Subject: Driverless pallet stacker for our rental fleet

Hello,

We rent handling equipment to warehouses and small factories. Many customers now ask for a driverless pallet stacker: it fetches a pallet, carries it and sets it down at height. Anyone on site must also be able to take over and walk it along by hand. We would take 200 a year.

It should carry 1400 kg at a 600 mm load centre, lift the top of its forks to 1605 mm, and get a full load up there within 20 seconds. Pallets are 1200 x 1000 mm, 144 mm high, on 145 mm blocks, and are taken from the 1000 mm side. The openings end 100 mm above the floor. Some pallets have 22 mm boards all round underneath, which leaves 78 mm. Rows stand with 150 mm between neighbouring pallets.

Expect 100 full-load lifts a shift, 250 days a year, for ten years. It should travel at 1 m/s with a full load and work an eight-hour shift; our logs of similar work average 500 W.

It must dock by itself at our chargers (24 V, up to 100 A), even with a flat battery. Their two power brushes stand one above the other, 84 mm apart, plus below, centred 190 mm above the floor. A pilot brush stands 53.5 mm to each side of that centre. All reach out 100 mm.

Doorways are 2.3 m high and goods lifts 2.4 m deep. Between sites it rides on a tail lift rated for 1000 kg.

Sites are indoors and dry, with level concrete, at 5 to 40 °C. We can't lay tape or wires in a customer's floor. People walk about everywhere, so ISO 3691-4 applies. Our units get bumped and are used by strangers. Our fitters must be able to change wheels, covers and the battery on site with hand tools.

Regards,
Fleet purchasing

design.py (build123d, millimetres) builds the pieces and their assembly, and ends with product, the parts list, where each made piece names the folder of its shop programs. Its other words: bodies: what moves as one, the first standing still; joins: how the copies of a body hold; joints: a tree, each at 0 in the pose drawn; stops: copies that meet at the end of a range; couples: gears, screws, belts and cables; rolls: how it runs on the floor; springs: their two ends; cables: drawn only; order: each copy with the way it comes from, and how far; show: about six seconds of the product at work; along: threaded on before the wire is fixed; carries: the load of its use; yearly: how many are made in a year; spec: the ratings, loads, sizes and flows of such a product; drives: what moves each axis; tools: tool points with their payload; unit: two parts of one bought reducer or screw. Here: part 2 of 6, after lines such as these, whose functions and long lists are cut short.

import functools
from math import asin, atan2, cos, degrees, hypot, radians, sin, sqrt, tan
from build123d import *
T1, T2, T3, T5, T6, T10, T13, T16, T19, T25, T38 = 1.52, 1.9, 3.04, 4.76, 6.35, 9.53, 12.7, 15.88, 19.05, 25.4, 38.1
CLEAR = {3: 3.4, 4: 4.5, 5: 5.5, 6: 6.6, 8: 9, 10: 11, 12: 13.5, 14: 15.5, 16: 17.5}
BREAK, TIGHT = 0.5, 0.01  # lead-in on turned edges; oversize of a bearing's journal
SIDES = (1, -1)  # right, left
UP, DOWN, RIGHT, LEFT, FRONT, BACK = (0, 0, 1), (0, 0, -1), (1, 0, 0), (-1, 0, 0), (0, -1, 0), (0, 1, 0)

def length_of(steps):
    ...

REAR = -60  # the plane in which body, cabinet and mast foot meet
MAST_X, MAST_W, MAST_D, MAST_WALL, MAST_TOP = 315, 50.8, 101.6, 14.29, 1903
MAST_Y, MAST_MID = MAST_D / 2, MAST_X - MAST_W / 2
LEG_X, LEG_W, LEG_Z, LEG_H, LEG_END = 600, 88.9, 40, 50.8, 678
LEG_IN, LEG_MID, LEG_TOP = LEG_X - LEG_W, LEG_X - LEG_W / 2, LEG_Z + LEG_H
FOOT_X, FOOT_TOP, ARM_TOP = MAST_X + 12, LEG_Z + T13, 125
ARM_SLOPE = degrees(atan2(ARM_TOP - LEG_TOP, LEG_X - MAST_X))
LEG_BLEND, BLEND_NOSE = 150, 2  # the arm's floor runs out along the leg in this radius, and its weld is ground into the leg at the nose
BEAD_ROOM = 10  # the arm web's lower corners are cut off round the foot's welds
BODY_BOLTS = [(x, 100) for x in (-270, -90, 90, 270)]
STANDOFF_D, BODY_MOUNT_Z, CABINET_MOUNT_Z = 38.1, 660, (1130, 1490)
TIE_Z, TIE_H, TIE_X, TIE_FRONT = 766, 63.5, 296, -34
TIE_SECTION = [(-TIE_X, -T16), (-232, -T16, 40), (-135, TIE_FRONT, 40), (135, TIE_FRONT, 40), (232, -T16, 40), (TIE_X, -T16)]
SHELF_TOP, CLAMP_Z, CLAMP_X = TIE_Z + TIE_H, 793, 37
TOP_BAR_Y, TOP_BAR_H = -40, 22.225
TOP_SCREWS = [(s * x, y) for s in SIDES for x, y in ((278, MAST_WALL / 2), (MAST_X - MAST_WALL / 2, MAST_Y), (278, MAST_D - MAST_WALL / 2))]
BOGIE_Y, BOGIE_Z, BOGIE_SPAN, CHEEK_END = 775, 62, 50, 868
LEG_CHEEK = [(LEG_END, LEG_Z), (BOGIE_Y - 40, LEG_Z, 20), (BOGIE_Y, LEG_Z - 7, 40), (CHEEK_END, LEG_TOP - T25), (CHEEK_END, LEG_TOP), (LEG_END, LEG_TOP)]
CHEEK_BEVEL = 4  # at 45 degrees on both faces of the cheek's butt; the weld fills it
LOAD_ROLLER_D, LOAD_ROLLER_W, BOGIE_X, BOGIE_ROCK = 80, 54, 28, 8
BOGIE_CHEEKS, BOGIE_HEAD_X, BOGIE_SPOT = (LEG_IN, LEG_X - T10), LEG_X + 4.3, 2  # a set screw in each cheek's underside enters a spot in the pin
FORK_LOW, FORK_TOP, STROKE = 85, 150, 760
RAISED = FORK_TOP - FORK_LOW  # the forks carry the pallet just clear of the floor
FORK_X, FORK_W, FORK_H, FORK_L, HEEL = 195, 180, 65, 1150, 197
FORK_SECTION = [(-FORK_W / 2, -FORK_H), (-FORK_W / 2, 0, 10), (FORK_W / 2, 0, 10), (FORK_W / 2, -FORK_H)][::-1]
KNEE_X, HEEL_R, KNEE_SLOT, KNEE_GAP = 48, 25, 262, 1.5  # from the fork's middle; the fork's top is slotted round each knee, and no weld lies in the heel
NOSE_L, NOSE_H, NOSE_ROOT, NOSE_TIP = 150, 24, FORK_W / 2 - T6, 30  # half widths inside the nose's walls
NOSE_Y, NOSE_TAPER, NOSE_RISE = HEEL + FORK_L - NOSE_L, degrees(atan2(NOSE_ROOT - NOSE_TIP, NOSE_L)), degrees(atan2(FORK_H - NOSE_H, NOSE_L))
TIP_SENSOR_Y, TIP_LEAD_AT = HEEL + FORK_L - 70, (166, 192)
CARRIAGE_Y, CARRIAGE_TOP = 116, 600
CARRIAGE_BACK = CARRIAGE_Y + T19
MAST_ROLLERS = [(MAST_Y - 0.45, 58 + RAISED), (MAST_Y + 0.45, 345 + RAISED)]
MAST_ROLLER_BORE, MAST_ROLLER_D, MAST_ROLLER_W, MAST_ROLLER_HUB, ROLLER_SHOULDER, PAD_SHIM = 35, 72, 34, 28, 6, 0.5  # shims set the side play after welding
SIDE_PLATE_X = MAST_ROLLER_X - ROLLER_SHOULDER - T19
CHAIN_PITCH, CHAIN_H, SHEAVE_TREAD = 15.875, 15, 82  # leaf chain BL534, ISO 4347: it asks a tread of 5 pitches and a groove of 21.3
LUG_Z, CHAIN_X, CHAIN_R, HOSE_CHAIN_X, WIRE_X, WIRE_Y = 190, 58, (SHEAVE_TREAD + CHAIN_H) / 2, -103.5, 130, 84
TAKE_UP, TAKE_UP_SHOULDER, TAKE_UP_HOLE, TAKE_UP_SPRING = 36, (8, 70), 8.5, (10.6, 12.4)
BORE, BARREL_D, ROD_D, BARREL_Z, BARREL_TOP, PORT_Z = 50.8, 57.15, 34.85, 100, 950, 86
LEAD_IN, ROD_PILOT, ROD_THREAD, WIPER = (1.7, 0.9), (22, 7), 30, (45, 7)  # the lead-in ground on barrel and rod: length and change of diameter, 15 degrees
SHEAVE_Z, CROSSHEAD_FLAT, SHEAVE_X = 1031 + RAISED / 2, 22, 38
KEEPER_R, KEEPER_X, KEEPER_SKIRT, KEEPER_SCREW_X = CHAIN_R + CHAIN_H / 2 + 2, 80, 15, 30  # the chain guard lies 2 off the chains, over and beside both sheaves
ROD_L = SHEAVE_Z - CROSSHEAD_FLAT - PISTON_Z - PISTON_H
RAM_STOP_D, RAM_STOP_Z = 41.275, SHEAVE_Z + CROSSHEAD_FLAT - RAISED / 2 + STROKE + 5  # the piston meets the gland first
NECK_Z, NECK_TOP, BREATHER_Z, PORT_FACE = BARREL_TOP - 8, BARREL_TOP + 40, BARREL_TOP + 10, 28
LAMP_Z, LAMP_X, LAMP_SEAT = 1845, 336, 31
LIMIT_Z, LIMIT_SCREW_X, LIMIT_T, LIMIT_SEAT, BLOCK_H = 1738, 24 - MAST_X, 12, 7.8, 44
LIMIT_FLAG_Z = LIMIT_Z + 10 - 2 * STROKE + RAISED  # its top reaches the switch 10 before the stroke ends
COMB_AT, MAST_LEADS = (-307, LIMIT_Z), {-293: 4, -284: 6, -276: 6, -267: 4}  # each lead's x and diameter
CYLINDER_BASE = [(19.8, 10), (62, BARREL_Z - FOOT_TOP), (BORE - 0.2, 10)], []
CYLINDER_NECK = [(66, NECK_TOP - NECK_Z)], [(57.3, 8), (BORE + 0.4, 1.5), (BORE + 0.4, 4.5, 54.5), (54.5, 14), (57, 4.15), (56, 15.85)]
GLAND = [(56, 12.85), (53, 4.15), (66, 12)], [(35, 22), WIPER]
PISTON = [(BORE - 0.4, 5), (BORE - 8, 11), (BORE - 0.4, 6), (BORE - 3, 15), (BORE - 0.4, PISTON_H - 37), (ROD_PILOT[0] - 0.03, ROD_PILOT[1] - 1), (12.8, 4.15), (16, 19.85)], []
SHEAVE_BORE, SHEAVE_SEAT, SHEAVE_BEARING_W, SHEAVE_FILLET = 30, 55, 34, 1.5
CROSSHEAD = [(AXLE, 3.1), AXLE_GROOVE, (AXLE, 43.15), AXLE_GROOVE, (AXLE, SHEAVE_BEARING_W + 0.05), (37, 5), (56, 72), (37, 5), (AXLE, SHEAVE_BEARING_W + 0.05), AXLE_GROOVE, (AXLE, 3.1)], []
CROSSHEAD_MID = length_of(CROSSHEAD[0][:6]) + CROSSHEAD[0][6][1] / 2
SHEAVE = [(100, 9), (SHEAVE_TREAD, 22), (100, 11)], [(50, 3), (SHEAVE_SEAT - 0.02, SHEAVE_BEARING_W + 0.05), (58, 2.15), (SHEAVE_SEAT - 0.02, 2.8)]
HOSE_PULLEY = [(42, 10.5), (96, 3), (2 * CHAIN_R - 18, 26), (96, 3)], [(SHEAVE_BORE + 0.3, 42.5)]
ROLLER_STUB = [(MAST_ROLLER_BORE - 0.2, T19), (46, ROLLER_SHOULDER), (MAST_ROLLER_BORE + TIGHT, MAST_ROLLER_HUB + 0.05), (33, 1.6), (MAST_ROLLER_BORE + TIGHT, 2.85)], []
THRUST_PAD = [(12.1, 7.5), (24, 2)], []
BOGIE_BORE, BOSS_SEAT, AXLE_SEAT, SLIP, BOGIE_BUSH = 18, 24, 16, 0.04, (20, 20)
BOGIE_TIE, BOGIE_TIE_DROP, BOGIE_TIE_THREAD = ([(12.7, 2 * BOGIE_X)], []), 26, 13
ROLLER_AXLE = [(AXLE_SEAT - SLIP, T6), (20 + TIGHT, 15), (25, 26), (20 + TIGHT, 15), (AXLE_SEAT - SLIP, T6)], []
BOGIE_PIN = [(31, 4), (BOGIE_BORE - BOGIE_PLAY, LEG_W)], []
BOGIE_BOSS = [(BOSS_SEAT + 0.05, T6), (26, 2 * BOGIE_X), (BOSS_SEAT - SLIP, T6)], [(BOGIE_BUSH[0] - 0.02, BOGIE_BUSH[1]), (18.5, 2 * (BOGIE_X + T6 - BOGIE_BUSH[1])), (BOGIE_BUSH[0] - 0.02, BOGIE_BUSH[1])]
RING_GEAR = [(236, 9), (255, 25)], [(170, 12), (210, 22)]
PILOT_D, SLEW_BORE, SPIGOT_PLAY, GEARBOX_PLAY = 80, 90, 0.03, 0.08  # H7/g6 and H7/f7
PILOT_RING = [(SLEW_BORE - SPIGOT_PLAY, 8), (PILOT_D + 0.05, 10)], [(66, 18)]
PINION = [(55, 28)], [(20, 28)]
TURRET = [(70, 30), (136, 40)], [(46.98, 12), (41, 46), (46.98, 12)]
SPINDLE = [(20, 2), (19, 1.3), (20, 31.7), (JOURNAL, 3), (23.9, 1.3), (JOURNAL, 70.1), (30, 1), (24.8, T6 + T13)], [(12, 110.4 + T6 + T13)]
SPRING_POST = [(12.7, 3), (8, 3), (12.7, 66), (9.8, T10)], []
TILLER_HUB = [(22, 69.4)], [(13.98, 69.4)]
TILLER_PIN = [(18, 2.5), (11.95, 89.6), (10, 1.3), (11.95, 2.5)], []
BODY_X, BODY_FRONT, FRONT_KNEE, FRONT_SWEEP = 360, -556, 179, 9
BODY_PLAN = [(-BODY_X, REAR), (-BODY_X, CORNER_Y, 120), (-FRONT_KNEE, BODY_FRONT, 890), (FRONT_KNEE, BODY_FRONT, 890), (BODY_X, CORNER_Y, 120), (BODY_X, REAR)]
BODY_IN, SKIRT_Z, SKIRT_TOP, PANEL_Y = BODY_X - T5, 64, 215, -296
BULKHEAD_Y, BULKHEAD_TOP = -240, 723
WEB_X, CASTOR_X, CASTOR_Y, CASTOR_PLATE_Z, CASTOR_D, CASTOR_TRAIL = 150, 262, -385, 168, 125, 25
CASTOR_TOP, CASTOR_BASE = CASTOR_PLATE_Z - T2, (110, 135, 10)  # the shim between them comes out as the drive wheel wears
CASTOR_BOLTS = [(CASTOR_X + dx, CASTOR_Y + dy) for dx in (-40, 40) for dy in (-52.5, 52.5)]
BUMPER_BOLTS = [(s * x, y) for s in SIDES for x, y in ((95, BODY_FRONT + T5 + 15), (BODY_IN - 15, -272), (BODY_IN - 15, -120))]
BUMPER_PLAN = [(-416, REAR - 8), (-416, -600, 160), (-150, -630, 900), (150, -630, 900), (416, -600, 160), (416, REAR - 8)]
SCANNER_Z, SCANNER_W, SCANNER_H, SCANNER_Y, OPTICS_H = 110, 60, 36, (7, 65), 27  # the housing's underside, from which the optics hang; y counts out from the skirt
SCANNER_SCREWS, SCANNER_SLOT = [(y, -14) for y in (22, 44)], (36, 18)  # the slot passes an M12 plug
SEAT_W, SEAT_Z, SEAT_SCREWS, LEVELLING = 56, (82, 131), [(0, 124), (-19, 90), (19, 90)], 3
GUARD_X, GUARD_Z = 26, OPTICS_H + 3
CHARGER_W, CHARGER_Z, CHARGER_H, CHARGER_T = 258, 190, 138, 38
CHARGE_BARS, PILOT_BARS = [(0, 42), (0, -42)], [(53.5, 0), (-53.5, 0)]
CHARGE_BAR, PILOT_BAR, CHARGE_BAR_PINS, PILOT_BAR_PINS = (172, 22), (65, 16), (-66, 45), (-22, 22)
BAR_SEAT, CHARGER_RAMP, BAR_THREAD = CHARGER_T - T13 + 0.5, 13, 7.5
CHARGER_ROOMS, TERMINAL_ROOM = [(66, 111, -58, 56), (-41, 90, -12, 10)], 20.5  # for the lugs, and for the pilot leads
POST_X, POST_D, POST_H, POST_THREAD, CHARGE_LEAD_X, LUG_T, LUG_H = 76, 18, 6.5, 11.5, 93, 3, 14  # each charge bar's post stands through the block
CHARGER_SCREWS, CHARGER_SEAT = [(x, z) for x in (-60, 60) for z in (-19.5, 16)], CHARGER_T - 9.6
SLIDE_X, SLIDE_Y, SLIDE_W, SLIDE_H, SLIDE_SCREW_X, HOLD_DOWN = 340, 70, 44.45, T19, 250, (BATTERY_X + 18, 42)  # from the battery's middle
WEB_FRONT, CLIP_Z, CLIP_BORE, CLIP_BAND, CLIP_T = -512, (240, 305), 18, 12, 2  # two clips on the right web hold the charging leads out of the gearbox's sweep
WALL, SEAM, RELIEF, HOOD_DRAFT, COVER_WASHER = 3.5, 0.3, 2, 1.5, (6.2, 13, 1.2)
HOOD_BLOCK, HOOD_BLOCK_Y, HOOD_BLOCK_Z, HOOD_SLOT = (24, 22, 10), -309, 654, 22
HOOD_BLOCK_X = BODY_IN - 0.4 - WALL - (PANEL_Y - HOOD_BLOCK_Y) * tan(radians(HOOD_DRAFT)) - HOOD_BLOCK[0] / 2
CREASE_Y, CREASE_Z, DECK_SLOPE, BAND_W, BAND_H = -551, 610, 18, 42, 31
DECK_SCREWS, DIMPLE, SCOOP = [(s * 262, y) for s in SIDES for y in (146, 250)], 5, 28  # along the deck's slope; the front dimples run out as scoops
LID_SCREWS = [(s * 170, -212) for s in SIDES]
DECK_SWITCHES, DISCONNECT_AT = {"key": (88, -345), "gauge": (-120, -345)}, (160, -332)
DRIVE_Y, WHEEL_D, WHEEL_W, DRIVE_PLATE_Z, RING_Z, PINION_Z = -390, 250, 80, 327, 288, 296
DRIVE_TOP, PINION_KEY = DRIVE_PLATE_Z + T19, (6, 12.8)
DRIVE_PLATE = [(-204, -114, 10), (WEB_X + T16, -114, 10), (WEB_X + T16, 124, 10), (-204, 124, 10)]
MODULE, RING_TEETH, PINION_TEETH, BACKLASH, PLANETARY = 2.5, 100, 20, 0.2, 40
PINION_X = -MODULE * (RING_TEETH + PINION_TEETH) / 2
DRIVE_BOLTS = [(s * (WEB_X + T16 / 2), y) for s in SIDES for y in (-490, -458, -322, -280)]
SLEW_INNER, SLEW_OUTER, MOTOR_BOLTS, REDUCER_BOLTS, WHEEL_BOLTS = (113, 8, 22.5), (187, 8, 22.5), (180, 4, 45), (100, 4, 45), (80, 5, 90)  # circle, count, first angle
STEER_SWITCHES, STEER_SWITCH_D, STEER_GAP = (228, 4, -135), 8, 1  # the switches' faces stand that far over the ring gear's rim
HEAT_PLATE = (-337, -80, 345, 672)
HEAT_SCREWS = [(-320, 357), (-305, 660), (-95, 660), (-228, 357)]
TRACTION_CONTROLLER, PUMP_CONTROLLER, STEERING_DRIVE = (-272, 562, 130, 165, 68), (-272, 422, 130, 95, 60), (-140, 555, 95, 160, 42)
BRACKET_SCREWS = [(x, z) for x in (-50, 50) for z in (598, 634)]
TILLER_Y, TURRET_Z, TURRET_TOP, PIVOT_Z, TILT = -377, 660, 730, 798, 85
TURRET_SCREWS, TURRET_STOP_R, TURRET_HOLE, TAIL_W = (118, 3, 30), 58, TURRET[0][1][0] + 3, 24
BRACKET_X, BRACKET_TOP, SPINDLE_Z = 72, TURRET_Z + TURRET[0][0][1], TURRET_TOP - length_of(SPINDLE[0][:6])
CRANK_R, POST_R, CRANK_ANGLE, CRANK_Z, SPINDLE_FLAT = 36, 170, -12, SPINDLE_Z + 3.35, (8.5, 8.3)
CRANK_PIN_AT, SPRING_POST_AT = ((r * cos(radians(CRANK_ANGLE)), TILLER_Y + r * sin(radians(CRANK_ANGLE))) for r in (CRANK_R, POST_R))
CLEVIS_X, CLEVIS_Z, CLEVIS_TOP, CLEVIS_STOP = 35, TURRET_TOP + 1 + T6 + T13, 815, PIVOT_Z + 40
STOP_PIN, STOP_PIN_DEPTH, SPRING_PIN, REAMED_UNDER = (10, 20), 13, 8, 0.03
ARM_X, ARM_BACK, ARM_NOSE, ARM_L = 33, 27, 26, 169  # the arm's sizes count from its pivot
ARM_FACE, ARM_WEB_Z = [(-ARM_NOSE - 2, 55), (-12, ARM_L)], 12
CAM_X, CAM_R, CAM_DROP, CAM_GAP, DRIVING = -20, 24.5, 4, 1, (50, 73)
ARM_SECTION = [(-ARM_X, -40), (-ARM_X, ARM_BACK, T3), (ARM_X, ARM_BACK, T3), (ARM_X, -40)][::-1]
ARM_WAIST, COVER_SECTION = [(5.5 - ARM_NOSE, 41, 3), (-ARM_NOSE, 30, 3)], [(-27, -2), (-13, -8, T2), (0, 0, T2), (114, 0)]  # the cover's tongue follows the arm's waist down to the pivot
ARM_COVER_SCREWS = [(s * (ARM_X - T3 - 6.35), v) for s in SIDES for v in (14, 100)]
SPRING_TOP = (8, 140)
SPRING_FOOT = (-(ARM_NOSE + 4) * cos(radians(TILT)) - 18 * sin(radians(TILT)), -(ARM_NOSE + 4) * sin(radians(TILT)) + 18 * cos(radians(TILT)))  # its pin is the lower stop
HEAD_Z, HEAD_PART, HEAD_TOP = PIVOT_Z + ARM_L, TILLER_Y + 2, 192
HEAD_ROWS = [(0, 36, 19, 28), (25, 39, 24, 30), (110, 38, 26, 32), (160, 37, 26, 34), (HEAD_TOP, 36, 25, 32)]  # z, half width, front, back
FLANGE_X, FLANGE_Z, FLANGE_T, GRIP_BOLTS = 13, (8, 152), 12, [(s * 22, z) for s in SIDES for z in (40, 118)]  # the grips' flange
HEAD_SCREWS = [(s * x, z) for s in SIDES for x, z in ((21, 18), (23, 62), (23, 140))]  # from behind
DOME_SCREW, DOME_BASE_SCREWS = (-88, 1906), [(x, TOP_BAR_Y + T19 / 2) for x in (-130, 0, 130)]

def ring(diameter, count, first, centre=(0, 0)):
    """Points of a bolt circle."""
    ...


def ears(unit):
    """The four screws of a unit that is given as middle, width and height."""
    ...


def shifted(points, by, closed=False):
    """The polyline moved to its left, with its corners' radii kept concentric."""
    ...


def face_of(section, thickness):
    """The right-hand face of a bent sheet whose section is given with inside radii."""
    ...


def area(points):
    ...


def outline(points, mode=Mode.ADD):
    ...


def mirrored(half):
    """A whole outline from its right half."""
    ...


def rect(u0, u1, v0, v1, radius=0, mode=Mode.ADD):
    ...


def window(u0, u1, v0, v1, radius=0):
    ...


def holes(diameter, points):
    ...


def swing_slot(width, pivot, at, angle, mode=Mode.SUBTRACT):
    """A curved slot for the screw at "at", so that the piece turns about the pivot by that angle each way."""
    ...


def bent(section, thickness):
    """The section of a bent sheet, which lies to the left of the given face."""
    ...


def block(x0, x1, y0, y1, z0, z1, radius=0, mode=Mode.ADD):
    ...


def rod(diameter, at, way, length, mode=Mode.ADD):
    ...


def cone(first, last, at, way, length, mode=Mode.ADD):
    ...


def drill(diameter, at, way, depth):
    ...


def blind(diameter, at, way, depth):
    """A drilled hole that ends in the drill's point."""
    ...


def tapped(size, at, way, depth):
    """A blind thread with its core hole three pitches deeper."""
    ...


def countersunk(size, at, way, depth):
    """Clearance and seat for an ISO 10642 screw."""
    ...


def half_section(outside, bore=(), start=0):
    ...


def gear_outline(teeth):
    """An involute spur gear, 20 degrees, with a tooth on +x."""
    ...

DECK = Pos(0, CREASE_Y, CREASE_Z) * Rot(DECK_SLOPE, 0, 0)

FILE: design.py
def make_battery_slide():
    """A plastic angle that carries and guides the battery; its origin is the middle of its heel.."""
    with BuildPart() as part:
        with BuildSketch(Plane.YZ):
            rect(0, SLIDE_W, 0, SLIDE_H)
            window(T6, SLIDE_W, T6, SLIDE_H)
        extrude(amount=SLIDE_X, both=True)
        for side in SIDES:
            drill(14.5, (side * HOLD_DOWN[0], SLIDE_Y - HOLD_DOWN[1], 0), UP, T6)  # for a steel spacer under the battery's flange
            countersunk(6, (side * SLIDE_SCREW_X, SLIDE_Y - HOLD_DOWN[1], T6), DOWN, T6)
    return part.part


def make_web():
    """One wall of the wheel well, notched for the steering pinion."""
    front = BODY_FRONT + T5 + 2.1
    with BuildPart() as part:
        with BuildSketch():
            outline([(BULKHEAD_Y, SKIRT_Z), (BULKHEAD_Y, DRIVE_PLATE_Z), (DRIVE_Y + 45, DRIVE_PLATE_Z), (DRIVE_Y + 45, 278, 12), (DRIVE_Y - 45, 278, 12), (DRIVE_Y - 45, DRIVE_PLATE_Z),
                     (WEB_FRONT, DRIVE_PLATE_Z), (WEB_FRONT, 200, 12), (front, CASTOR_PLATE_Z), (front, SKIRT_Z)])
        extrude(amount=T16)
        for _, y in DRIVE_BOLTS[:4]:
            tapped(8, (y, DRIVE_PLATE_Z, T16 / 2), FRONT, 20)
        for z in CLIP_Z:
            tapped(5, (WEB_FRONT, z, T16 / 2), RIGHT, 10)
    return part.part


def make_castor_plate():
    with BuildPart() as part:
        with BuildSketch():
            outline(shifted(face_of(BODY_PLAN, T5), T5))
            rect(WEB_X + T16, BODY_X, -522, -312, mode=Mode.INTERSECT)
            holes(8, CASTOR_BOLTS)
        extrude(amount=T10)
    return part.part


def make_castor_shim():
    with BuildPart() as part:
        with BuildSketch():
            RectangleRounded(*CASTOR_BASE)
            holes(CLEAR[8], [(x - CASTOR_X, y - CASTOR_Y) for x, y in CASTOR_BOLTS])
        extrude(amount=T2)
    return part.part


def make_hood_lug():
    with BuildPart() as part:
        with BuildSketch():
            outline([(326, -322, 4), (347, -322, 4), (347, PANEL_Y + 2), (BODY_IN, PANEL_Y + 2), (BODY_IN, -270), (326, -270, 4)])
            holes(5, [(HOOD_BLOCK_X, HOOD_BLOCK_Y)])
        extrude(amount=T6)
    return part.part


def make_lid_bearer():
    with BuildPart() as part:
        with BuildSketch():
            rect(-190, 190, BULKHEAD_Y + 4, -198, 4)
            holes(6, LID_SCREWS)
        extrude(amount=T6)
    return part.part


def bearer_section():
    """Under the deck's dimples and down the bulkhead, in y and z."""
    height = BAND_H - DIMPLE - WALL
    tip, seat = ((DECK * Pos(0, y, height)).position for y in (DECK_SCREWS[0][1] - 14, 0))
    return [(BULKHEAD_Y, 680), (BULKHEAD_Y, seat.Z + (BULKHEAD_Y - seat.Y) * tan(radians(DECK_SLOPE)), 9), (tip.Y, tip.Z)]


def make_deck_bearer():
    with BuildPart() as part:
        extrude(bent(bearer_section(), T6), 15, both=True)
        for _, y in DECK_SCREWS[:2]:
            at = (DECK * Pos(0, y, BAND_H - DIMPLE - WALL)).position
            drill(6, (at.Y, at.Z, 0), (sin(radians(DECK_SLOPE)), -cos(radians(DECK_SLOPE)), 0), T6)
    return part.part


def make_bumper_plate():
    inner = shifted(face_of(BODY_PLAN, T5), T5 + 1)
    with BuildPart() as part:
        with BuildSketch():
            outline(BUMPER_PLAN)
            outline(inner, Mode.SUBTRACT)
            with Locations(*BUMPER_BOLTS):
                RectangleRounded(36, 36, 8)
            holes(CLEAR[6], BUMPER_BOLTS)
        extrude(amount=T6)
    return part.part


def make_scanner_seat():
    """Welded into the skirt's corner with its face on the tangent."""
    with BuildPart() as part:
        with BuildSketch():
            rect(-SEAT_W / 2, SEAT_W / 2, *SEAT_Z, 2)
            holes(5, SEAT_SCREWS)
        extrude(amount=T10)
    return part.part


SCANNER_CHEEK = SCANNER_SCREWS[1][0] + 8
SCANNER_SECTION = [(-SCANNER_W / 2 - T3, SCANNER_CHEEK), (-SCANNER_W / 2 - T3, 0, T3), (SCANNER_W / 2 + T3, 0, T3), (SCANNER_W / 2 + T3, SCANNER_CHEEK)]


def make_scanner_bracket():
    """Its z points down. The cheeks end above the optics, and the tail lies in the scanner's blind quarter."""
    with BuildPart() as part:
        extrude(bent(SCANNER_SECTION, T3), 40, both=True)
        extrude(Plane.XZ * area(mirrored([(40, -26), (40, -2), (GUARD_X, -2, 2), (GUARD_X, GUARD_Z)])), SCANNER_CHEEK + 1, dir=BACK, mode=Mode.INTERSECT)
        for plane, size, (pivot, *others), depth in ((Plane.XZ, 5, [(x, SCANNER_Z - z) for x, z in SEAT_SCREWS], T3), (Plane.YZ, 4, SCANNER_SCREWS, 40)):
            with BuildSketch(plane):
                with Locations(pivot):
                    Circle(CLEAR[size] / 2)
                for at in others:
                    swing_slot(CLEAR[size], pivot, at, LEVELLING, Mode.ADD)
            extrude(amount=depth, both=True, mode=Mode.SUBTRACT)
    return part.part


def make_scanner_guard():
    """Shields the optics from below."""
    with BuildPart() as part:
        with BuildSketch():
            outline(mirrored([(GUARD_X, 0), (GUARD_X, 56, 12)]))
        extrude(amount=T3)
    return part.part


def make_charging_block():
    """Lies on its back; the ramps at its ends lead the charger's brushes onto the bars."""
    half = CHARGER_W / 2
    with BuildPart() as part:
        extrude(Plane.XZ * area(mirrored([(half, 0), (half, CHARGER_T - CHARGER_RAMP), (CHARGE_BAR[0] / 2 + 4, CHARGER_T)])), CHARGER_H / 2, both=True)
        for bars, (length, width), pins in ((CHARGE_BARS, CHARGE_BAR, CHARGE_BAR_PINS), (PILOT_BARS, PILOT_BAR, PILOT_BAR_PINS)):
            for x, y in bars:
                block(x - length / 2 - 0.3, x + length / 2 + 0.3, y - width / 2 - 0.3, y + width / 2 + 0.3, BAR_SEAT, CHARGER_T, 4, Mode.SUBTRACT)
                for dx in pins:
                    drill(CLEAR[5], (x + dx, y, 0), UP, CHARGER_T)
                    drill(11, (x + dx, y, 0), UP, TERMINAL_ROOM)
        for room in CHARGER_ROOMS:
            block(*room, 0, TERMINAL_ROOM, 10, Mode.SUBTRACT)
        for _, y in CHARGE_BARS:
            drill(POST_D + 1, (POST_X, y, 0), UP, CHARGER_T)
        for x, y in CHARGER_SCREWS:
            drill(CLEAR[5], (x, y, 0), UP, CHARGER_T)
            drill(13, (x, y, CHARGER_SEAT), UP, 10)
    return part.part


def contact_bar(size, pins):
    with BuildPart() as part:
        with BuildSketch():
            RectangleRounded(*size, 4.5)
        extrude(amount=T13)
        for x in pins:
            tapped(5, (x, 0, 0), UP, BAR_THREAD)
    return part.part


def make_charge_bar():
    """The lead's lug is screwed on its post, copper on copper."""
    with BuildPart() as part:
        add(contact_bar(CHARGE_BAR, CHARGE_BAR_PINS))
        rod(POST_D, (POST_X, 0, 0), DOWN, POST_H)
        tapped(8, (POST_X, 0, -POST_H), UP, POST_THREAD)
    return part.part


def make_pilot_bar():
    return contact_bar(PILOT_BAR, PILOT_BAR_PINS)


def make_heat_plate():
    with BuildPart() as part:
        with BuildSketch():
            rect(*HEAT_PLATE, 6)
            window(-210, 0, 300, 372, 6)
            window(-400, -318, HOOD_BLOCK_Z - 8, 700, 4)
            holes(CLEAR[6], HEAT_SCREWS)
            holes(5, [p for unit in (TRACTION_CONTROLLER, PUMP_CONTROLLER, STEERING_DRIVE) for p in ears(unit)])
        extrude(amount=T6)
    return part.part


# ---------------------------------------------------------------- mast, foot and legs

def upright(left):
    """A mast channel, open toward -x; its origin is the foot of the web's outer face. The left one carries the limit switch and the cable comb."""
    # The rolled channel's round corners are drawn square
    length = MAST_TOP - FOOT_TOP
    with BuildPart() as part:
        with BuildSketch():
            rect(-MAST_W, 0, -MAST_Y, MAST_Y)
            window(-MAST_W, -MAST_WALL, MAST_WALL - MAST_Y, MAST_Y - MAST_WALL)
        extrude(amount=length)
        for x, y in TOP_SCREWS[:3]:
            tapped(8, (x - MAST_X, y - MAST_Y, length), DOWN, 18)
        for y in (-12, 12):
            drill(6, (0, y, LAMP_Z + 3 - FOOT_TOP), LEFT, MAST_WALL)
        drill(7, (0, 18 if left else -18, 1430 - FOOT_TOP), LEFT, MAST_WALL)  # for greasing the track
        if left:
            for dz in (-16, 16):
                tapped(4, (-MAST_X - LIMIT_SCREW_X, -MAST_Y, LIMIT_Z + dz - FOOT_TOP), BACK, 8)
            tapped(4, (-MAST_X - COMB_AT[0], MAST_Y, COMB_AT[1] - FOOT_TOP), FRONT, 8)
    return part.part


def make_right_upright():
    return upright(False)


def make_left_upright():
    return upright(True)


def make_foot_beam():
    with BuildPart() as part:
        with BuildSketch():
            outline(mirrored([(370, LEG_Z), (440, LEG_Z + 10), (LEG_IN - 4, LEG_Z + 10), (LEG_IN - 4, LEG_Z), (LEG_X, LEG_Z), (LEG_X, LEG_TOP), (MAST_X, ARM_TOP)]))
            holes(12, BODY_BOLTS)
            holes(28, [(0, PORT_Z)])
        extrude(amount=T19)
    return part.part


ENCODER_SCREWS = [(WIRE_X + dx, WIRE_Y - 50) for dx in (-38, 38)]


def make_foot_plate():
    with BuildPart() as part:
        with BuildSketch():
            rect(-FOOT_X, FOOT_X, REAR + T19, CARRIAGE_Y - 2)
            for side in SIDES:  # the lower rollers dip in here
                window(side * (SIDE_PLATE_X - 3), side * (MAST_X - MAST_WALL), MAST_WALL, MAST_D - MAST_WALL, 2)
            holes(20, [(0, MAST_Y)])
        extrude(amount=T25)
        for x, y in ENCODER_SCREWS:
            tapped(5, (x, y, T25), DOWN, 10)
    return part.part


def make_arm_floor():
    """Its tail takes the arm's stiffness off the leg's tension edge by degrees, and ends beside the pallet's lane."""
    nose = MAST_D + LEG_BLEND - sqrt(LEG_BLEND ** 2 - (LEG_BLEND - BLEND_NOSE) ** 2)
    with BuildPart() as part:
        with BuildSketch():
            outline([(FOOT_X, REAR + T19), (LEG_IN, REAR + T19), (LEG_IN, nose), (LEG_IN - LEG_BLEND, nose), (LEG_IN - LEG_BLEND, MAST_D), (FOOT_X, MAST_D)])
            holes(2 * LEG_BLEND, [(LEG_IN - LEG_BLEND, MAST_D + LEG_BLEND)])
        extrude(amount=T13)
    return part.part


def make_arm_plate():
    tip = LEG_X - 40
    with BuildPart() as part:
        with BuildSketch():
            outline([(MAST_X, FOOT_TOP), (LEG_IN, FOOT_TOP), (LEG_IN, LEG_TOP), (tip, LEG_TOP), (tip, LEG_TOP + 40 * tan(radians(ARM_SLOPE))), (MAST_X, ARM_TOP)])
        extrude(amount=T19)
    return part.part


def make_arm_web():
    """Closes the arm's box between foot beam and upright, in line with the upright's web."""
    front, top = REAR + T19, ARM_TOP + T6
    with BuildPart() as part:
        with BuildSketch() as sketch:
            rect(front, 0, FOOT_TOP, top)
            chamfer(sketch.vertices().group_by(Axis.Y)[0], BEAD_ROOM)
        extrude(amount=T16)
    return part.part


def make_arm_cover():
    with BuildPart() as part:
        with BuildSketch():
            Rectangle(hypot(LEG_X - MAST_X, ARM_TOP - LEG_TOP) - 1, MAST_D - REAR, align=(Align.MIN, Align.CENTER))
        extrude(amount=T6)
    return part.part


def make_foot_gusset():
    with BuildPart() as part:
        with BuildSketch():
            outline([(-6, ARM_TOP + T6), (MAST_D, ARM_TOP + T6), (MAST_D, 182, 4), (50, 182), (50, 172), (-6, 172, 4)])
            holes(7, [(74, 165)])
        extrude(amount=T10)
    return part.part


def make_leg():
    with BuildPart() as part:
        with BuildSketch():
            Rectangle(LEG_W, LEG_H)
        extrude(amount=LEG_END - REAR - T19)
    return part.part


def make_leg_cheek():
    with BuildPart() as part:
        with BuildSketch():
            outline(LEG_CHEEK)
            holes(BOGIE_BORE, [(BOGIE_Y, BOGIE_Z)])
        extrude(amount=T10)
        chamfer(part.edges().filter_by(Axis.Y).group_by(Axis.X)[0], CHEEK_BEVEL)
        drill(5, (BOGIE_Y, BOGIE_Z, T10 / 2), FRONT, 30)  # for the pin's set screw
    return part.part


def make_leg_nose():
    with BuildPart() as part:
        with BuildSketch():
            outline([(-LEG_W / 2, 0), (T10 - LEG_W / 2, 0), (0, 26, 6), (LEG_W / 2 - T10, 0), (LEG_W / 2, 0), (LEG_W / 2, 8), (0, 42, 14), (-LEG_W / 2, 8)])
        extrude(amount=T25)
    return part.part


def make_leg_bridge():
    """Ties the cheeks over the bogie, and stops its rocking."""
    with BuildPart() as part:
        with BuildSketch():
            Rectangle(LEG_W - 2 * T10, 36)
        extrude(amount=T6)
    return part.part


def make_bogie_plate():
    """Its origin is the pivot."""
    drop = LOAD_ROLLER_D / 2 - BOGIE_Z
    with BuildPart() as part:
        with BuildSketch():
            outline(mirrored([(BOGIE_SPAN + 18, drop - 17, 15), (BOGIE_SPAN + 18, drop + 12, 12), (16, 21, 20)]))
            holes(BOSS_SEAT, [(0, 0)])
            holes(AXLE_SEAT, [(s * BOGIE_SPAN, drop) for s in SIDES])
        extrude(amount=T6)
        countersunk(6, (0, -BOGIE_TIE_DROP, T6), DOWN, T6)
    return part.part


def make_bogie_tie():
    """Screwed between the plates, under the boss."""
    with BuildPart() as part:
        revolve(half_section(*BOGIE_TIE), Axis.Z)
        tapped(6, (0, 0, 0), UP, BOGIE_TIE_THREAD)
        tapped(6, (0, 0, 2 * BOGIE_X), DOWN, BOGIE_TIE_THREAD)
    return part.part


def make_bogie_boss():
    """Holds the pivot's two bushes."""
    with BuildPart() as part:
        revolve(half_section(*BOGIE_BOSS), Axis.Z)
    return part.part


def make_roller_axle():
    with BuildPart() as part:
        revolve(half_section(*ROLLER_AXLE), Axis.Z)
    return part.part


def make_bogie_pin():
    """It ends flush inside the leg, where the pallet passes; its spots face -y."""
    with BuildPart() as part:
        revolve(half_section(*BOGIE_PIN), Axis.Z)
        for x in BOGIE_CHEEKS:
            blind(5.2, (0, -BOGIE_PIN[0][1][0] / 2, BOGIE_HEAD_X - x - T10 / 2), BACK, BOGIE_SPOT)
    return part.part


def make_standoff():
    with BuildPart() as part:
        rod(STANDOFF_D, (0, 0, 0), UP, -REAR)
        tapped(12, (0, 0, -REAR), DOWN, 30)
    return part.part


def make_cross_tie():
    with BuildPart() as part:
        extrude(bent(TIE_SECTION, T16), TIE_H, dir=UP)
        for side in SIDES:
            drill(CLEAR[8], (side * CLAMP_X, TIE_FRONT, CLAMP_Z - TIE_Z), BACK, T16)
        drill(20, (0, TIE_FRONT, CLAMP_Z - TIE_Z + 5), BACK, T16)
    return part.part


def make_anchor_shelf():
    """Takes both chain anchors and the energy chain."""
    with BuildPart() as part:
        with BuildSketch():
            rect(-124, 82, TIE_FRONT + T16, MAST_Y - 24)
            holes(BARREL_D + 4, [(0, MAST_Y)])
            holes(CLEAR[14], [(s * CHAIN_X, MAST_Y - CHAIN_R) for s in SIDES])
            holes(TAKE_UP_HOLE, [(HOSE_CHAIN_X, MAST_Y - CHAIN_R)])
        extrude(amount=T19)
    return part.part


def make_cylinder_saddle():
    """With the clamp it makes a split collar; their origin is the cylinder's axis.."""
    with BuildPart() as part:
        with BuildSketch():
            rect(-CLAMP_X - 8, CLAMP_X + 8, TIE_FRONT + T16 - MAST_Y, -1)
            holes(BARREL_D, [(0, 0)])
        extrude(amount=T16)
        for side in SIDES:
            drill(CLEAR[8], (side * CLAMP_X, 0, T16 / 2), FRONT, 70)
    return part.part


def make_cylinder_clamp():
    with BuildPart() as part:
        with BuildSketch():
            outline(mirrored([(CLAMP_X + 8, 1), (CLAMP_X + 8, 22, 3), (20, 41, 20)]))
            holes(BARREL_D, [(0, 0)])
        extrude(amount=T16)
        for side in SIDES:
            drill(8, (side * CLAMP_X, 0, T16 / 2), BACK, 45)
    return part.part


def make_top_plate():
    with BuildPart() as part:
        with BuildSketch():
            outline(mirrored([(MAST_X + 3, TOP_BAR_Y - 5, 4), (MAST_X + 3, CARRIAGE_Y - 5, 4), (MAST_X - MAST_W - 2, CARRIAGE_Y - 5, 4), (MAST_X - MAST_W - 2, MAST_Y + 24, 10)]))
            holes(CLEAR[8], TOP_SCREWS)
        extrude(amount=T16)
    return part.part


def make_top_pad():
    """Lies on the top plate over an upright and takes its screws' heads; its origin is the middle of the web's outer face."""
    with BuildPart() as part:
        with BuildSketch():
            rect(-MAST_W, 3, -MAST_Y - 3, MAST_Y + 3, 3)
        extrude(amount=T6)
        for x, y in TOP_SCREWS[:3]:
            countersunk(8, (x - MAST_X, y - MAST_Y, T6), DOWN, T6)
    return part.part


def make_top_bar():
    with BuildPart() as part:
        block(-305, 305, -T19 / 2, T19 / 2, -TOP_BAR_H / 2, TOP_BAR_H / 2)
        for x, _ in DOME_BASE_SCREWS:
            tapped(6, (x, 0, -TOP_BAR_H / 2), UP, 14)
    return part.part


def make_ram_stop():
    with BuildPart() as part:
        rod(RAM_STOP_D, (0, 0, 0), UP, MAST_TOP - RAM_STOP_Z)
    return part.part


def make_cable_comb():
    """Snaps over the head's leads and holds them on the upright."""
    with BuildPart() as part:
        with BuildSketch():
            rect(COMB_AT[0] - 6, max(MAST_LEADS) + 5, -12, 0, 1)
            for x, d in MAST_LEADS.items():
                holes(d, [(x, -5)])
                window(x - 0.4 * d, x + 0.4 * d, -5, 1)
        extrude(amount=BLOCK_H / 2, both=True)
        drill(CLEAR[4], (COMB_AT[0], 0, 0), FRONT, 12)
    return part.part


LAMP_BRACKET_SECTION = [(48, LAMP_SEAT + T3), (0, LAMP_SEAT + T3, T3), (0, -8)]


def make_lamp_bracket():
    """Its origin lies on the mast's web, level with the lamp."""
    with BuildPart() as part:
        extrude(bent(LAMP_BRACKET_SECTION, T3), 21, both=True)
        drill(CLEAR[8], (LAMP_X - MAST_X, LAMP_SEAT, 0), BACK, T3)
        for z in (-12, 12):
            drill(CLEAR[6], (0, 3, z), RIGHT, T3)
    return part.part


# ---------------------------------------------------------------- carriage and forks

PALLET_SWITCH_AT, CARRIAGE_BOX = (0, FORK_TOP + 15), (-62, 232, 60, 44, 26)


def make_carriage_plate():
    with BuildPart() as part:
        with BuildSketch():
            outline(mirrored([(MAST_X - T13, FORK_TOP - 20), (MAST_X - T13, CARRIAGE_TOP, 4), (262, CARRIAGE_TOP, 4), (262, 545, 10)]))
            window(-125, 125, 275, 465, 25)
            for side in SIDES:
                window(side * FORK_X - 22, side * FORK_X + 22, 275, 465, 20)
            holes(18, [PALLET_SWITCH_AT])
            holes(4, ears(CARRIAGE_BOX)[::3])
        extrude(amount=T19)
    return part.part


def make_carriage_side():
    """Its heel lands on the foot plate."""
    reach = MAST_ROLLER_D / 2 - 1
    low, heel, high = MAST_ROLLERS[0][1] - reach, FOOT_TOP + RAISED, MAST_ROLLERS[1][1] + reach
    with BuildPart() as part:
        with BuildSketch():
            outline([(MAST_Y - reach, low, 25), (MAST_Y + reach, low, 20), (MAST_Y + reach, heel), (CARRIAGE_Y, heel), (CARRIAGE_Y, high), (MAST_Y - reach, high, 25)])
            holes(MAST_ROLLER_BORE, MAST_ROLLERS)
        extrude(amount=T19)
    return part.part


def make_limit_flag():
    with BuildPart() as part:
        with BuildSketch():
            rect(MAST_D + 2, CARRIAGE_Y, LIMIT_FLAG_Z - 30, LIMIT_FLAG_Z)
        extrude(amount=T6)
    return part.part


def make_carriage_end():
    with BuildPart() as part:
        with BuildSketch():
            outline([(CARRIAGE_Y, 200), (154, 200, 4), (154, 368), (177, 388), (177, 545, 4), (CARRIAGE_Y, 545)])
            holes(7, [(144, 466)])
        extrude(amount=T13)
    return part.part


def make_chain_lug():
    with BuildPart() as part:
        with BuildSketch():
            rect(-124, WIRE_X + 14, MAST_Y + 27.5, CARRIAGE_Y)
            holes(97, [(0, MAST_Y)])
            holes(CLEAR[14], [(s * CHAIN_X, MAST_Y + CHAIN_R) for s in SIDES])
            holes(CLEAR[6], [(HOSE_CHAIN_X, MAST_Y + CHAIN_R)])
        extrude(amount=T19)
    return part.part


def make_fork_knee():
    """The L-shaped rib that carries a fork, two to each."""
    low, high = FORK_TOP - FORK_H, FORK_TOP - T6
    with BuildPart() as part:
        with BuildSketch():
            outline([(CARRIAGE_BACK, low, 12), (400, low), (950, high - 12), (950, high), (HEEL, high, HEEL_R), (HEEL, 240), (150, 540, 6), (CARRIAGE_BACK, 540)])
            with Locations((CARRIAGE_BACK, TIP_LEAD_AT[1])):  # the tip sensor's lead passes on the neutral axis of shank and plate
                SlotOverall(28, 16, mode=Mode.SUBTRACT)
        extrude(amount=T38)
    return part.part


def make_fork():
    """A pressed channel whose top runs on as the roof of the nose. Its top is y = 0 and it runs along -z from the carriage."""
    tip, half, tongue, slot = HEEL + FORK_L, FORK_W / 2, FORK_W / 2 - 20, T38 + 2 * KNEE_GAP
    with BuildPart() as part:
        extrude(Pos(0, 0, -CARRIAGE_BACK) * bent(FORK_SECTION, T6), tip - CARRIAGE_BACK, dir=DOWN)
        with BuildSketch(Plane.XZ.offset(-1)):
            rect(-half, half, -tip, -NOSE_Y)
            outline(mirrored([(NOSE_TIP, -tip), (tongue, (tongue - NOSE_TIP) / tan(radians(NOSE_TAPER)) - tip), (tongue, -NOSE_Y)]), Mode.SUBTRACT)
            for side in SIDES:
                SlotCenterPoint((side * KNEE_X, -CARRIAGE_BACK), (side * KNEE_X, slot / 2 - KNEE_SLOT), slot)
        extrude(amount=FORK_H + 2, mode=Mode.SUBTRACT)
        for side in SIDES:
            countersunk(4, (side * 12, 0, -TIP_SENSOR_Y), FRONT, T6)
        drill(16, (0, 0, -TIP_LEAD_AT[0]), FRONT, T6)
    return part.part


def make_nose_wall():
    """Carries the fork's side on to the tip; its origin is level with the fork's top.."""
    length = NOSE_L / cos(radians(NOSE_TAPER)) - T6 * tan(radians(NOSE_TAPER))
    with BuildPart() as part:
        with BuildSketch():
            outline([(0, -FORK_H), (length, -NOSE_H, 8), (length, 0, 4), (30, 0), (0, -16)])
        extrude(amount=T6)
    return part.part


def make_nose_skid():
    """Closes the nose from below as a ramp, and shields the tip sensor."""
    run = NOSE_L - 10
    with BuildPart() as part:
        with BuildSketch():
            outline(mirrored([(NOSE_ROOT, 0), (NOSE_ROOT - run * tan(radians(NOSE_TAPER)), run / cos(radians(NOSE_RISE)))]))
        extrude(amount=T5)
    return part.part


def make_roller_stub():
    with BuildPart() as part:
        revolve(half_section(*ROLLER_STUB), Axis.Z)
        drill(12, (0, 0, length_of(ROLLER_STUB[0])), DOWN, 9)
        blind(11.8, (0, 0, length_of(ROLLER_STUB[0])), DOWN, 10)
    return part.part


def make_thrust_pad():
    with BuildPart() as part:
        revolve(half_section(*THRUST_PAD), Axis.Z)
    return part.part

# ---------------------------------------------------------------- lift cylinder

def make_cylinder_base():
    port = 10 + PORT_Z - FOOT_TOP
    with BuildPart() as part:
        revolve(half_section(*CYLINDER_BASE), Axis.Z)
        top = length_of(CYLINDER_BASE[0])
        blind(8, (0, 0, top), DOWN, top - port + 6)
        drill(40, (0, 0, top), DOWN, 1.5)  # lets the oil under the seated piston
        drill(24, (0, -PORT_FACE, port), FRONT, 4)
        drill(13.157, (0, -PORT_FACE, port), BACK, 14)  # G1/4 port with a spot face, ISO 1179-1
        blind(11.8, (0, -PORT_FACE, port), BACK, 30)
    return part.part


def make_barrel():
    """Of honed cylinder tube, 2 inch bore."""
    with BuildPart() as part:
        with BuildSketch():
            Circle(BARREL_D / 2)
            holes(BORE, [(0, 0)])
        extrude(amount=BARREL_TOP - BARREL_Z)
        cone(BORE + LEAD_IN[1], BORE, (0, 0, BARREL_TOP - BARREL_Z), DOWN, LEAD_IN[0], Mode.SUBTRACT)
    return part.part


def make_cylinder_neck():
    with BuildPart() as part:
        revolve(half_section(*CYLINDER_NECK), Axis.Z)
        drill(5, (0, 0, BREATHER_Z - NECK_Z), FRONT, 40)  # vents the room above the piston
    return part.part


def make_gland():
    with BuildPart() as part:
        revolve(half_section(*GLAND), Axis.Z)
        for side in SIDES:
            blind(5, (side * 27.5, 0, 29), DOWN, 6)  # for a pin spanner
    return part.part


def make_piston():
    with BuildPart() as part:
        revolve(half_section(*PISTON), Axis.Z)
    return part.part


def make_piston_rod():
    with BuildPart() as part:
        rod(ROD_D, (0, 0, 0), UP, ROD_L)
        chamfer(part.edges().sort_by(Axis.Z)[-1], LEAD_IN[1] / 2, LEAD_IN[0], reference=part.faces().sort_by(Axis.Z)[-1])
        drill(ROD_PILOT[0], (0, 0, 0), UP, ROD_PILOT[1])  # centres the piston
        blind(ROD_PILOT[0] - 0.5, (0, 0, 0), UP, ROD_PILOT[1])
        cone(ROD_PILOT[0] + 2 * BREAK, ROD_PILOT[0], (0, 0, 0), UP, BREAK, Mode.SUBTRACT)
        tapped(16, (0, 0, ROD_PILOT[1]), UP, ROD_THREAD)
        tapped(16, (0, 0, ROD_L), DOWN, ROD_THREAD)
    return part.part


def make_crosshead():
    """Axis along z, top toward +y."""
    with BuildPart() as part:
        revolve(half_section(*CROSSHEAD, start=-CROSSHEAD_MID), Axis.Z)
        for side in SIDES:
            block(-30, 30, *sorted((side * CROSSHEAD_FLAT, side * 30)), -42, 42, mode=Mode.SUBTRACT)
        drill(CLEAR[16], (0, CROSSHEAD_FLAT, 0), FRONT, 2 * CROSSHEAD_FLAT)
        drill(26, (0, CROSSHEAD_FLAT, 0), FRONT, 17)
        for side in SIDES:
            tapped(6, (0, CROSSHEAD_FLAT, side * KEEPER_SCREW_X), FRONT, 14)
    return part.part


KEEPER_SECTION = [(KEEPER_R + T3, -KEEPER_SKIRT), (KEEPER_R + T3, KEEPER_R + T3, 9), (-KEEPER_R - T3, KEEPER_R + T3, 9), (-KEEPER_R - T3, -KEEPER_SKIRT)]


def make_chain_guard():
    """A hood over both sheaves that leaves no room for a chain to climb a flange; its z is their axis, and the ram stop passes its hole.."""
    with BuildPart() as part:
        extrude(bent(KEEPER_SECTION, T3), KEEPER_X, both=True)
        drill(RAM_STOP_D + 5, (0, KEEPER_R, 0), BACK, T3)
        for side in SIDES:
            drill(CLEAR[6], (0, KEEPER_R, side * KEEPER_SCREW_X), BACK, T3)
    return part.part


def make_sheave():
    """Its tread is hardened for the edges of the chain's plates."""
    with BuildPart() as part:
        revolve(half_section(*SHEAVE), Axis.Z)
        fillet(part.edges().filter_by(GeomType.CIRCLE).filter_by(lambda edge: abs(2 * edge.radius - SHEAVE_TREAD) < 0.01), SHEAVE_FILLET)
    return part.part


def make_hose_pulley():
    with BuildPart() as part:
        revolve(half_section(*HOSE_PULLEY), Axis.Z)
    return part.part


# ---------------------------------------------------------------- drive and steering

def make_drive_plate():
    """Its origin is the steering axis."""
    with BuildPart() as part:
        with BuildSketch():
            outline(DRIVE_PLATE)
            holes(PILOT_D, [(0, 0), (PINION_X, 0)])
            holes(CLEAR[8], [(x, y - DRIVE_Y) for x, y in DRIVE_BOLTS] + ring(*SLEW_INNER))
            holes(8, ring(*MOTOR_BOLTS))
            holes(STEER_SWITCH_D, ring(*STEER_SWITCHES)[:3])
        extrude(amount=T19)
        for x, y in ring(*SLEW_INNER):
            drill(15, (x, y, T19), DOWN, 9)
        for x, y in ring(*REDUCER_BOLTS, (PINION_X, 0)):
            countersunk(6, (x, y, 0), UP, T19)
    return part.part


def make_pilot_ring():
    """Centres the slewing ring in the bore that centres the motor."""
    with BuildPart() as part:
        revolve(half_section(*PILOT_RING), Axis.Z)
    return part.part


def make_ring_gear():
    with BuildPart() as part:
        extrude(Pos(0, 0, RING_GEAR[0][0][1]) * gear_outline(RING_TEETH), RING_GEAR[0][1][1], dir=UP)
        rod(RING_GEAR[0][0][0], (0, 0, 0), UP, RING_GEAR[0][0][1])
        revolve(half_section(*RING_GEAR), Axis.Z, mode=Mode.INTERSECT)
        for x, y in ring(*SLEW_OUTER):
            drill(CLEAR[8], (x, y, 0), UP, 12)
        blind(10, (*ring(*STEER_SWITCHES)[1], 34), DOWN, 5)  # the mark that the steering switches read
    return part.part


def make_pinion():
    with BuildPart() as part:
        revolve(half_section(*PINION), Axis.Z)
        extrude(gear_outline(PINION_TEETH), 28, dir=UP, mode=Mode.INTERSECT)
        block(0, PINION_KEY[1], -PINION_KEY[0] / 2, PINION_KEY[0] / 2, 0, 28, mode=Mode.SUBTRACT)  # DIN 6885 keyway
    return part.part


# ---------------------------------------------------------------- tiller

BRACKET_SECTION = [(BULKHEAD_Y, BRACKET_SCREWS[0][1] - 16), (BULKHEAD_Y, BRACKET_TOP, 12), (TILLER_Y - 70, BRACKET_TOP)]


def make_turret_bracket():
    """Its wing reaches round the key switch to the battery disconnect and the spring post."""
    (x, y), front = DISCONNECT_AT, SPRING_POST_AT[1] - 16
    wing = [(BRACKET_X, front), (x + 26, front, 12), (x + 26, y + 24, 8), (x - 26, y + 24, 8), (x - 26, front + 60, 10), (BRACKET_X, front + 60)]
    top = Plane(origin=(0, BRACKET_TOP, 0), x_dir=UP, z_dir=BACK)
    with BuildPart() as part:
        extrude(bent(BRACKET_SECTION, T10), BRACKET_X, both=True)
        extrude(top * area(wing), T10, dir=FRONT)
        for x, z in BRACKET_SCREWS:
            drill(CLEAR[8], (BULKHEAD_Y, z, x), LEFT, T10)
        for size, points in ((TURRET[0][0][0] + 0.6, [(0, TILLER_Y)]), (6, ring(*TURRET_SCREWS, (0, TILLER_Y))), (22.5, [DISCONNECT_AT]), (10, [SPRING_POST_AT])):
            for at in points:
                drill(size, top.from_local_coords(at), FRONT, T10)
    return part.part


def make_spring_post():
    with BuildPart() as part:
        revolve(half_section(*SPRING_POST), Axis.Z)
    return part.part


def make_centring_crank():
    """Sits on the spindle's flat."""
    with BuildPart() as part:
        with BuildSketch():
            Circle(17)
            SlotCenterPoint((CRANK_R / 2, 0), (CRANK_R, 0), 20)
            with BuildSketch(mode=Mode.SUBTRACT):
                Circle(SPINDLE[0][0][0] / 2 + 0.1)
                window(SPINDLE_FLAT[0] + 0.1, 12, -12, 12)
            holes(SPRING_PIN - REAMED_UNDER, [(CRANK_R, 0)])
        extrude(amount=T5)
    return part.part


TURRET_STOP_ANGLE = 90 + degrees(asin((TAIL_W + STOP_PIN[0]) / 2 / TURRET_STOP_R))
TURRET_STOPS = [(s * TURRET_STOP_R * sin(radians(TURRET_STOP_ANGLE)), TURRET_STOP_R * cos(radians(TURRET_STOP_ANGLE))) for s in SIDES]
SENSOR_SCREWS = [(s * 29.5, 0) for s in SIDES]


def make_turret():
    height = TURRET_TOP - TURRET_Z
    with BuildPart() as part:
        revolve(half_section(*TURRET), Axis.Z)
        for x, y in ring(*TURRET_SCREWS):
            drill(CLEAR[6], (x, y, height), DOWN, 40)
            drill(11, (x, y, height), DOWN, 7)
        for x, y in TURRET_STOPS:
            drill(STOP_PIN[0] - REAMED_UNDER, (x, y, height), DOWN, STOP_PIN_DEPTH)
            blind(STOP_PIN[0] - 0.2, (x, y, height), DOWN, STOP_PIN_DEPTH + 0.6)
        for x, y in SENSOR_SCREWS:
            tapped(4, (x, y, 0), UP, 10)
    return part.part


def make_spindle():
    with BuildPart() as part:
        revolve(half_section(*SPINDLE), Axis.Z)
        block(SPINDLE_FLAT[0], 12, -12, 12, 0, SPINDLE_FLAT[1], mode=Mode.SUBTRACT)
    return part.part


def make_swivel_plate():
    """Its tail meets the turret's stop pins."""
    with BuildPart() as part:
        with BuildSketch():
            Circle(50)
            outline([(-TAIL_W / 2, 0), (TAIL_W / 2, 0), (TAIL_W / 2, 78, 6), (-TAIL_W / 2, 78, 6)])
            holes(25, [(0, 0)])
        extrude(amount=T6)
    return part.part


def make_swivel_boss():
    with BuildPart() as part:
        with BuildSketch():
            Circle(48)
            holes(25, [(0, 0)])
        extrude(amount=T13)
    return part.part


def make_clevis_cheek():
    """Its origin is the tilt pin."""
    low, high = CLEVIS_Z - PIVOT_Z, CLEVIS_TOP - PIVOT_Z
    with BuildPart() as part:
        with BuildSketch():
            outline([(-36, low), (ARM_BACK + T10, low), (ARM_BACK + T10, high, 3), (-36, high, 8)])
            holes(12, [(0, 0)])
            holes(SPRING_PIN - REAMED_UNDER, [SPRING_FOOT])
            holes(5, [(15, -15)])
        extrude(amount=T10)
    return part.part


def make_clevis_back():
    """The upright arm leans on its top."""
    with BuildPart() as part:
        with BuildSketch():
            outline(mirrored([(CLEVIS_X, CLEVIS_Z), (CLEVIS_X, CLEVIS_TOP), (18, CLEVIS_STOP, 5)]))
            holes(8, [(CAM_X, PIVOT_Z)])
            holes(7, [(0, CLEVIS_Z + 14)])  # for the switch's lead
        extrude(amount=T10)
    return part.part


def make_tiller_arm():
    """A channel, open to the front; its origin is the tilt pin."""
    side_view = [(-ARM_NOSE, -ARM_NOSE, ARM_NOSE - 0.5), (ARM_BACK - 8, -ARM_NOSE, 18), (ARM_BACK - 8, ARM_WEB_Z), (ARM_BACK + 1, ARM_WEB_Z), (ARM_BACK + 1, ARM_L), ARM_FACE[1], (*ARM_FACE[0], 4), *ARM_WAIST]
    with BuildPart() as part:
        extrude(Pos(0, 0, -40) * bent(ARM_SECTION, T3), 220, dir=UP)
        extrude(Plane.YZ.offset(-40) * area(side_view), 80, mode=Mode.INTERSECT)
        drill(22.3, (-40, 0, 0), RIGHT, 80)
        drill(SPRING_PIN - REAMED_UNDER, (-40, *SPRING_TOP), RIGHT, 80)
    return part.part


def make_tilt_cam():
    """Sits on the hub, clocked by its tail against the arm's web."""
    first, last = ((2 * CAM_R * cos(radians(a)), -2 * CAM_R * sin(radians(a))) for a in DRIVING)
    with BuildPart() as part:
        with BuildSketch():
            Circle(CAM_R)
            outline([(0, 0), first, last], Mode.INTERSECT)
            Circle(CAM_R - CAM_DROP)
            rect(0, ARM_BACK - T3, ARM_WEB_Z, CAM_R - CAM_DROP + 2)
            holes(22.3, [(0, 0)])
        extrude(amount=T10)
    return part.part


def make_arm_rail():
    """Takes the cover's screws."""
    with BuildPart() as part:
        block(-6.35, 6.35, 4, 110, -3.175, 3.175)
        for _, v in ARM_COVER_SCREWS[:2]:
            drill(4, (0, v, 3.175), DOWN, 6.35)
    return part.part


def make_tiller_cover():
    with BuildPart() as part:
        extrude(Plane.YZ * bent(COVER_SECTION, T2), ARM_X, both=True)
        with BuildSketch():
            SlotCenterPoint((0, -30), (0, 4), 14)  # the gas spring's rod swings through here
            with Locations(*ARM_COVER_SCREWS):
                Circle(CLEAR[4] / 2)
        extrude(amount=10, both=True, mode=Mode.SUBTRACT)
    return part.part


def make_tiller_tang():
    """The head's backbone: it is welded into the arm's top and carries both grips."""
    with BuildPart() as part:
        with BuildSketch():
            outline(mirrored([(ARM_X - T3, -18), (ARM_X - T3, FLANGE_Z[1], 4)]))
            window(-12, 12, 26, 138, 6)
            holes(CLEAR[4], HEAD_SCREWS)
            holes(6, GRIP_BOLTS)
        extrude(amount=T10)
    return part.part


def make_tiller_hub():
    with BuildPart() as part:
        revolve(half_section(*TILLER_HUB), Axis.Z)
    return part.part


def make_tiller_pin():
    with BuildPart() as part:
        revolve(half_section(*TILLER_PIN), Axis.Z)
    return part.part


@functools.cache
def head_body(wall):
    rows = [(z + (wall if z == 0 else -wall if z == HEAD_TOP else 0), half - wall, front - wall, back - wall) for z, half, front, back in HEAD_ROWS]
    with BuildPart() as body:
        loft([Pos(0, 0, z) * area([(-w, -f, 11 - wall), (w, -f, 11 - wall), (w, b, 11 - wall), (-w, b, 11 - wall)]) for z, w, f, b in rows])
    return body.part
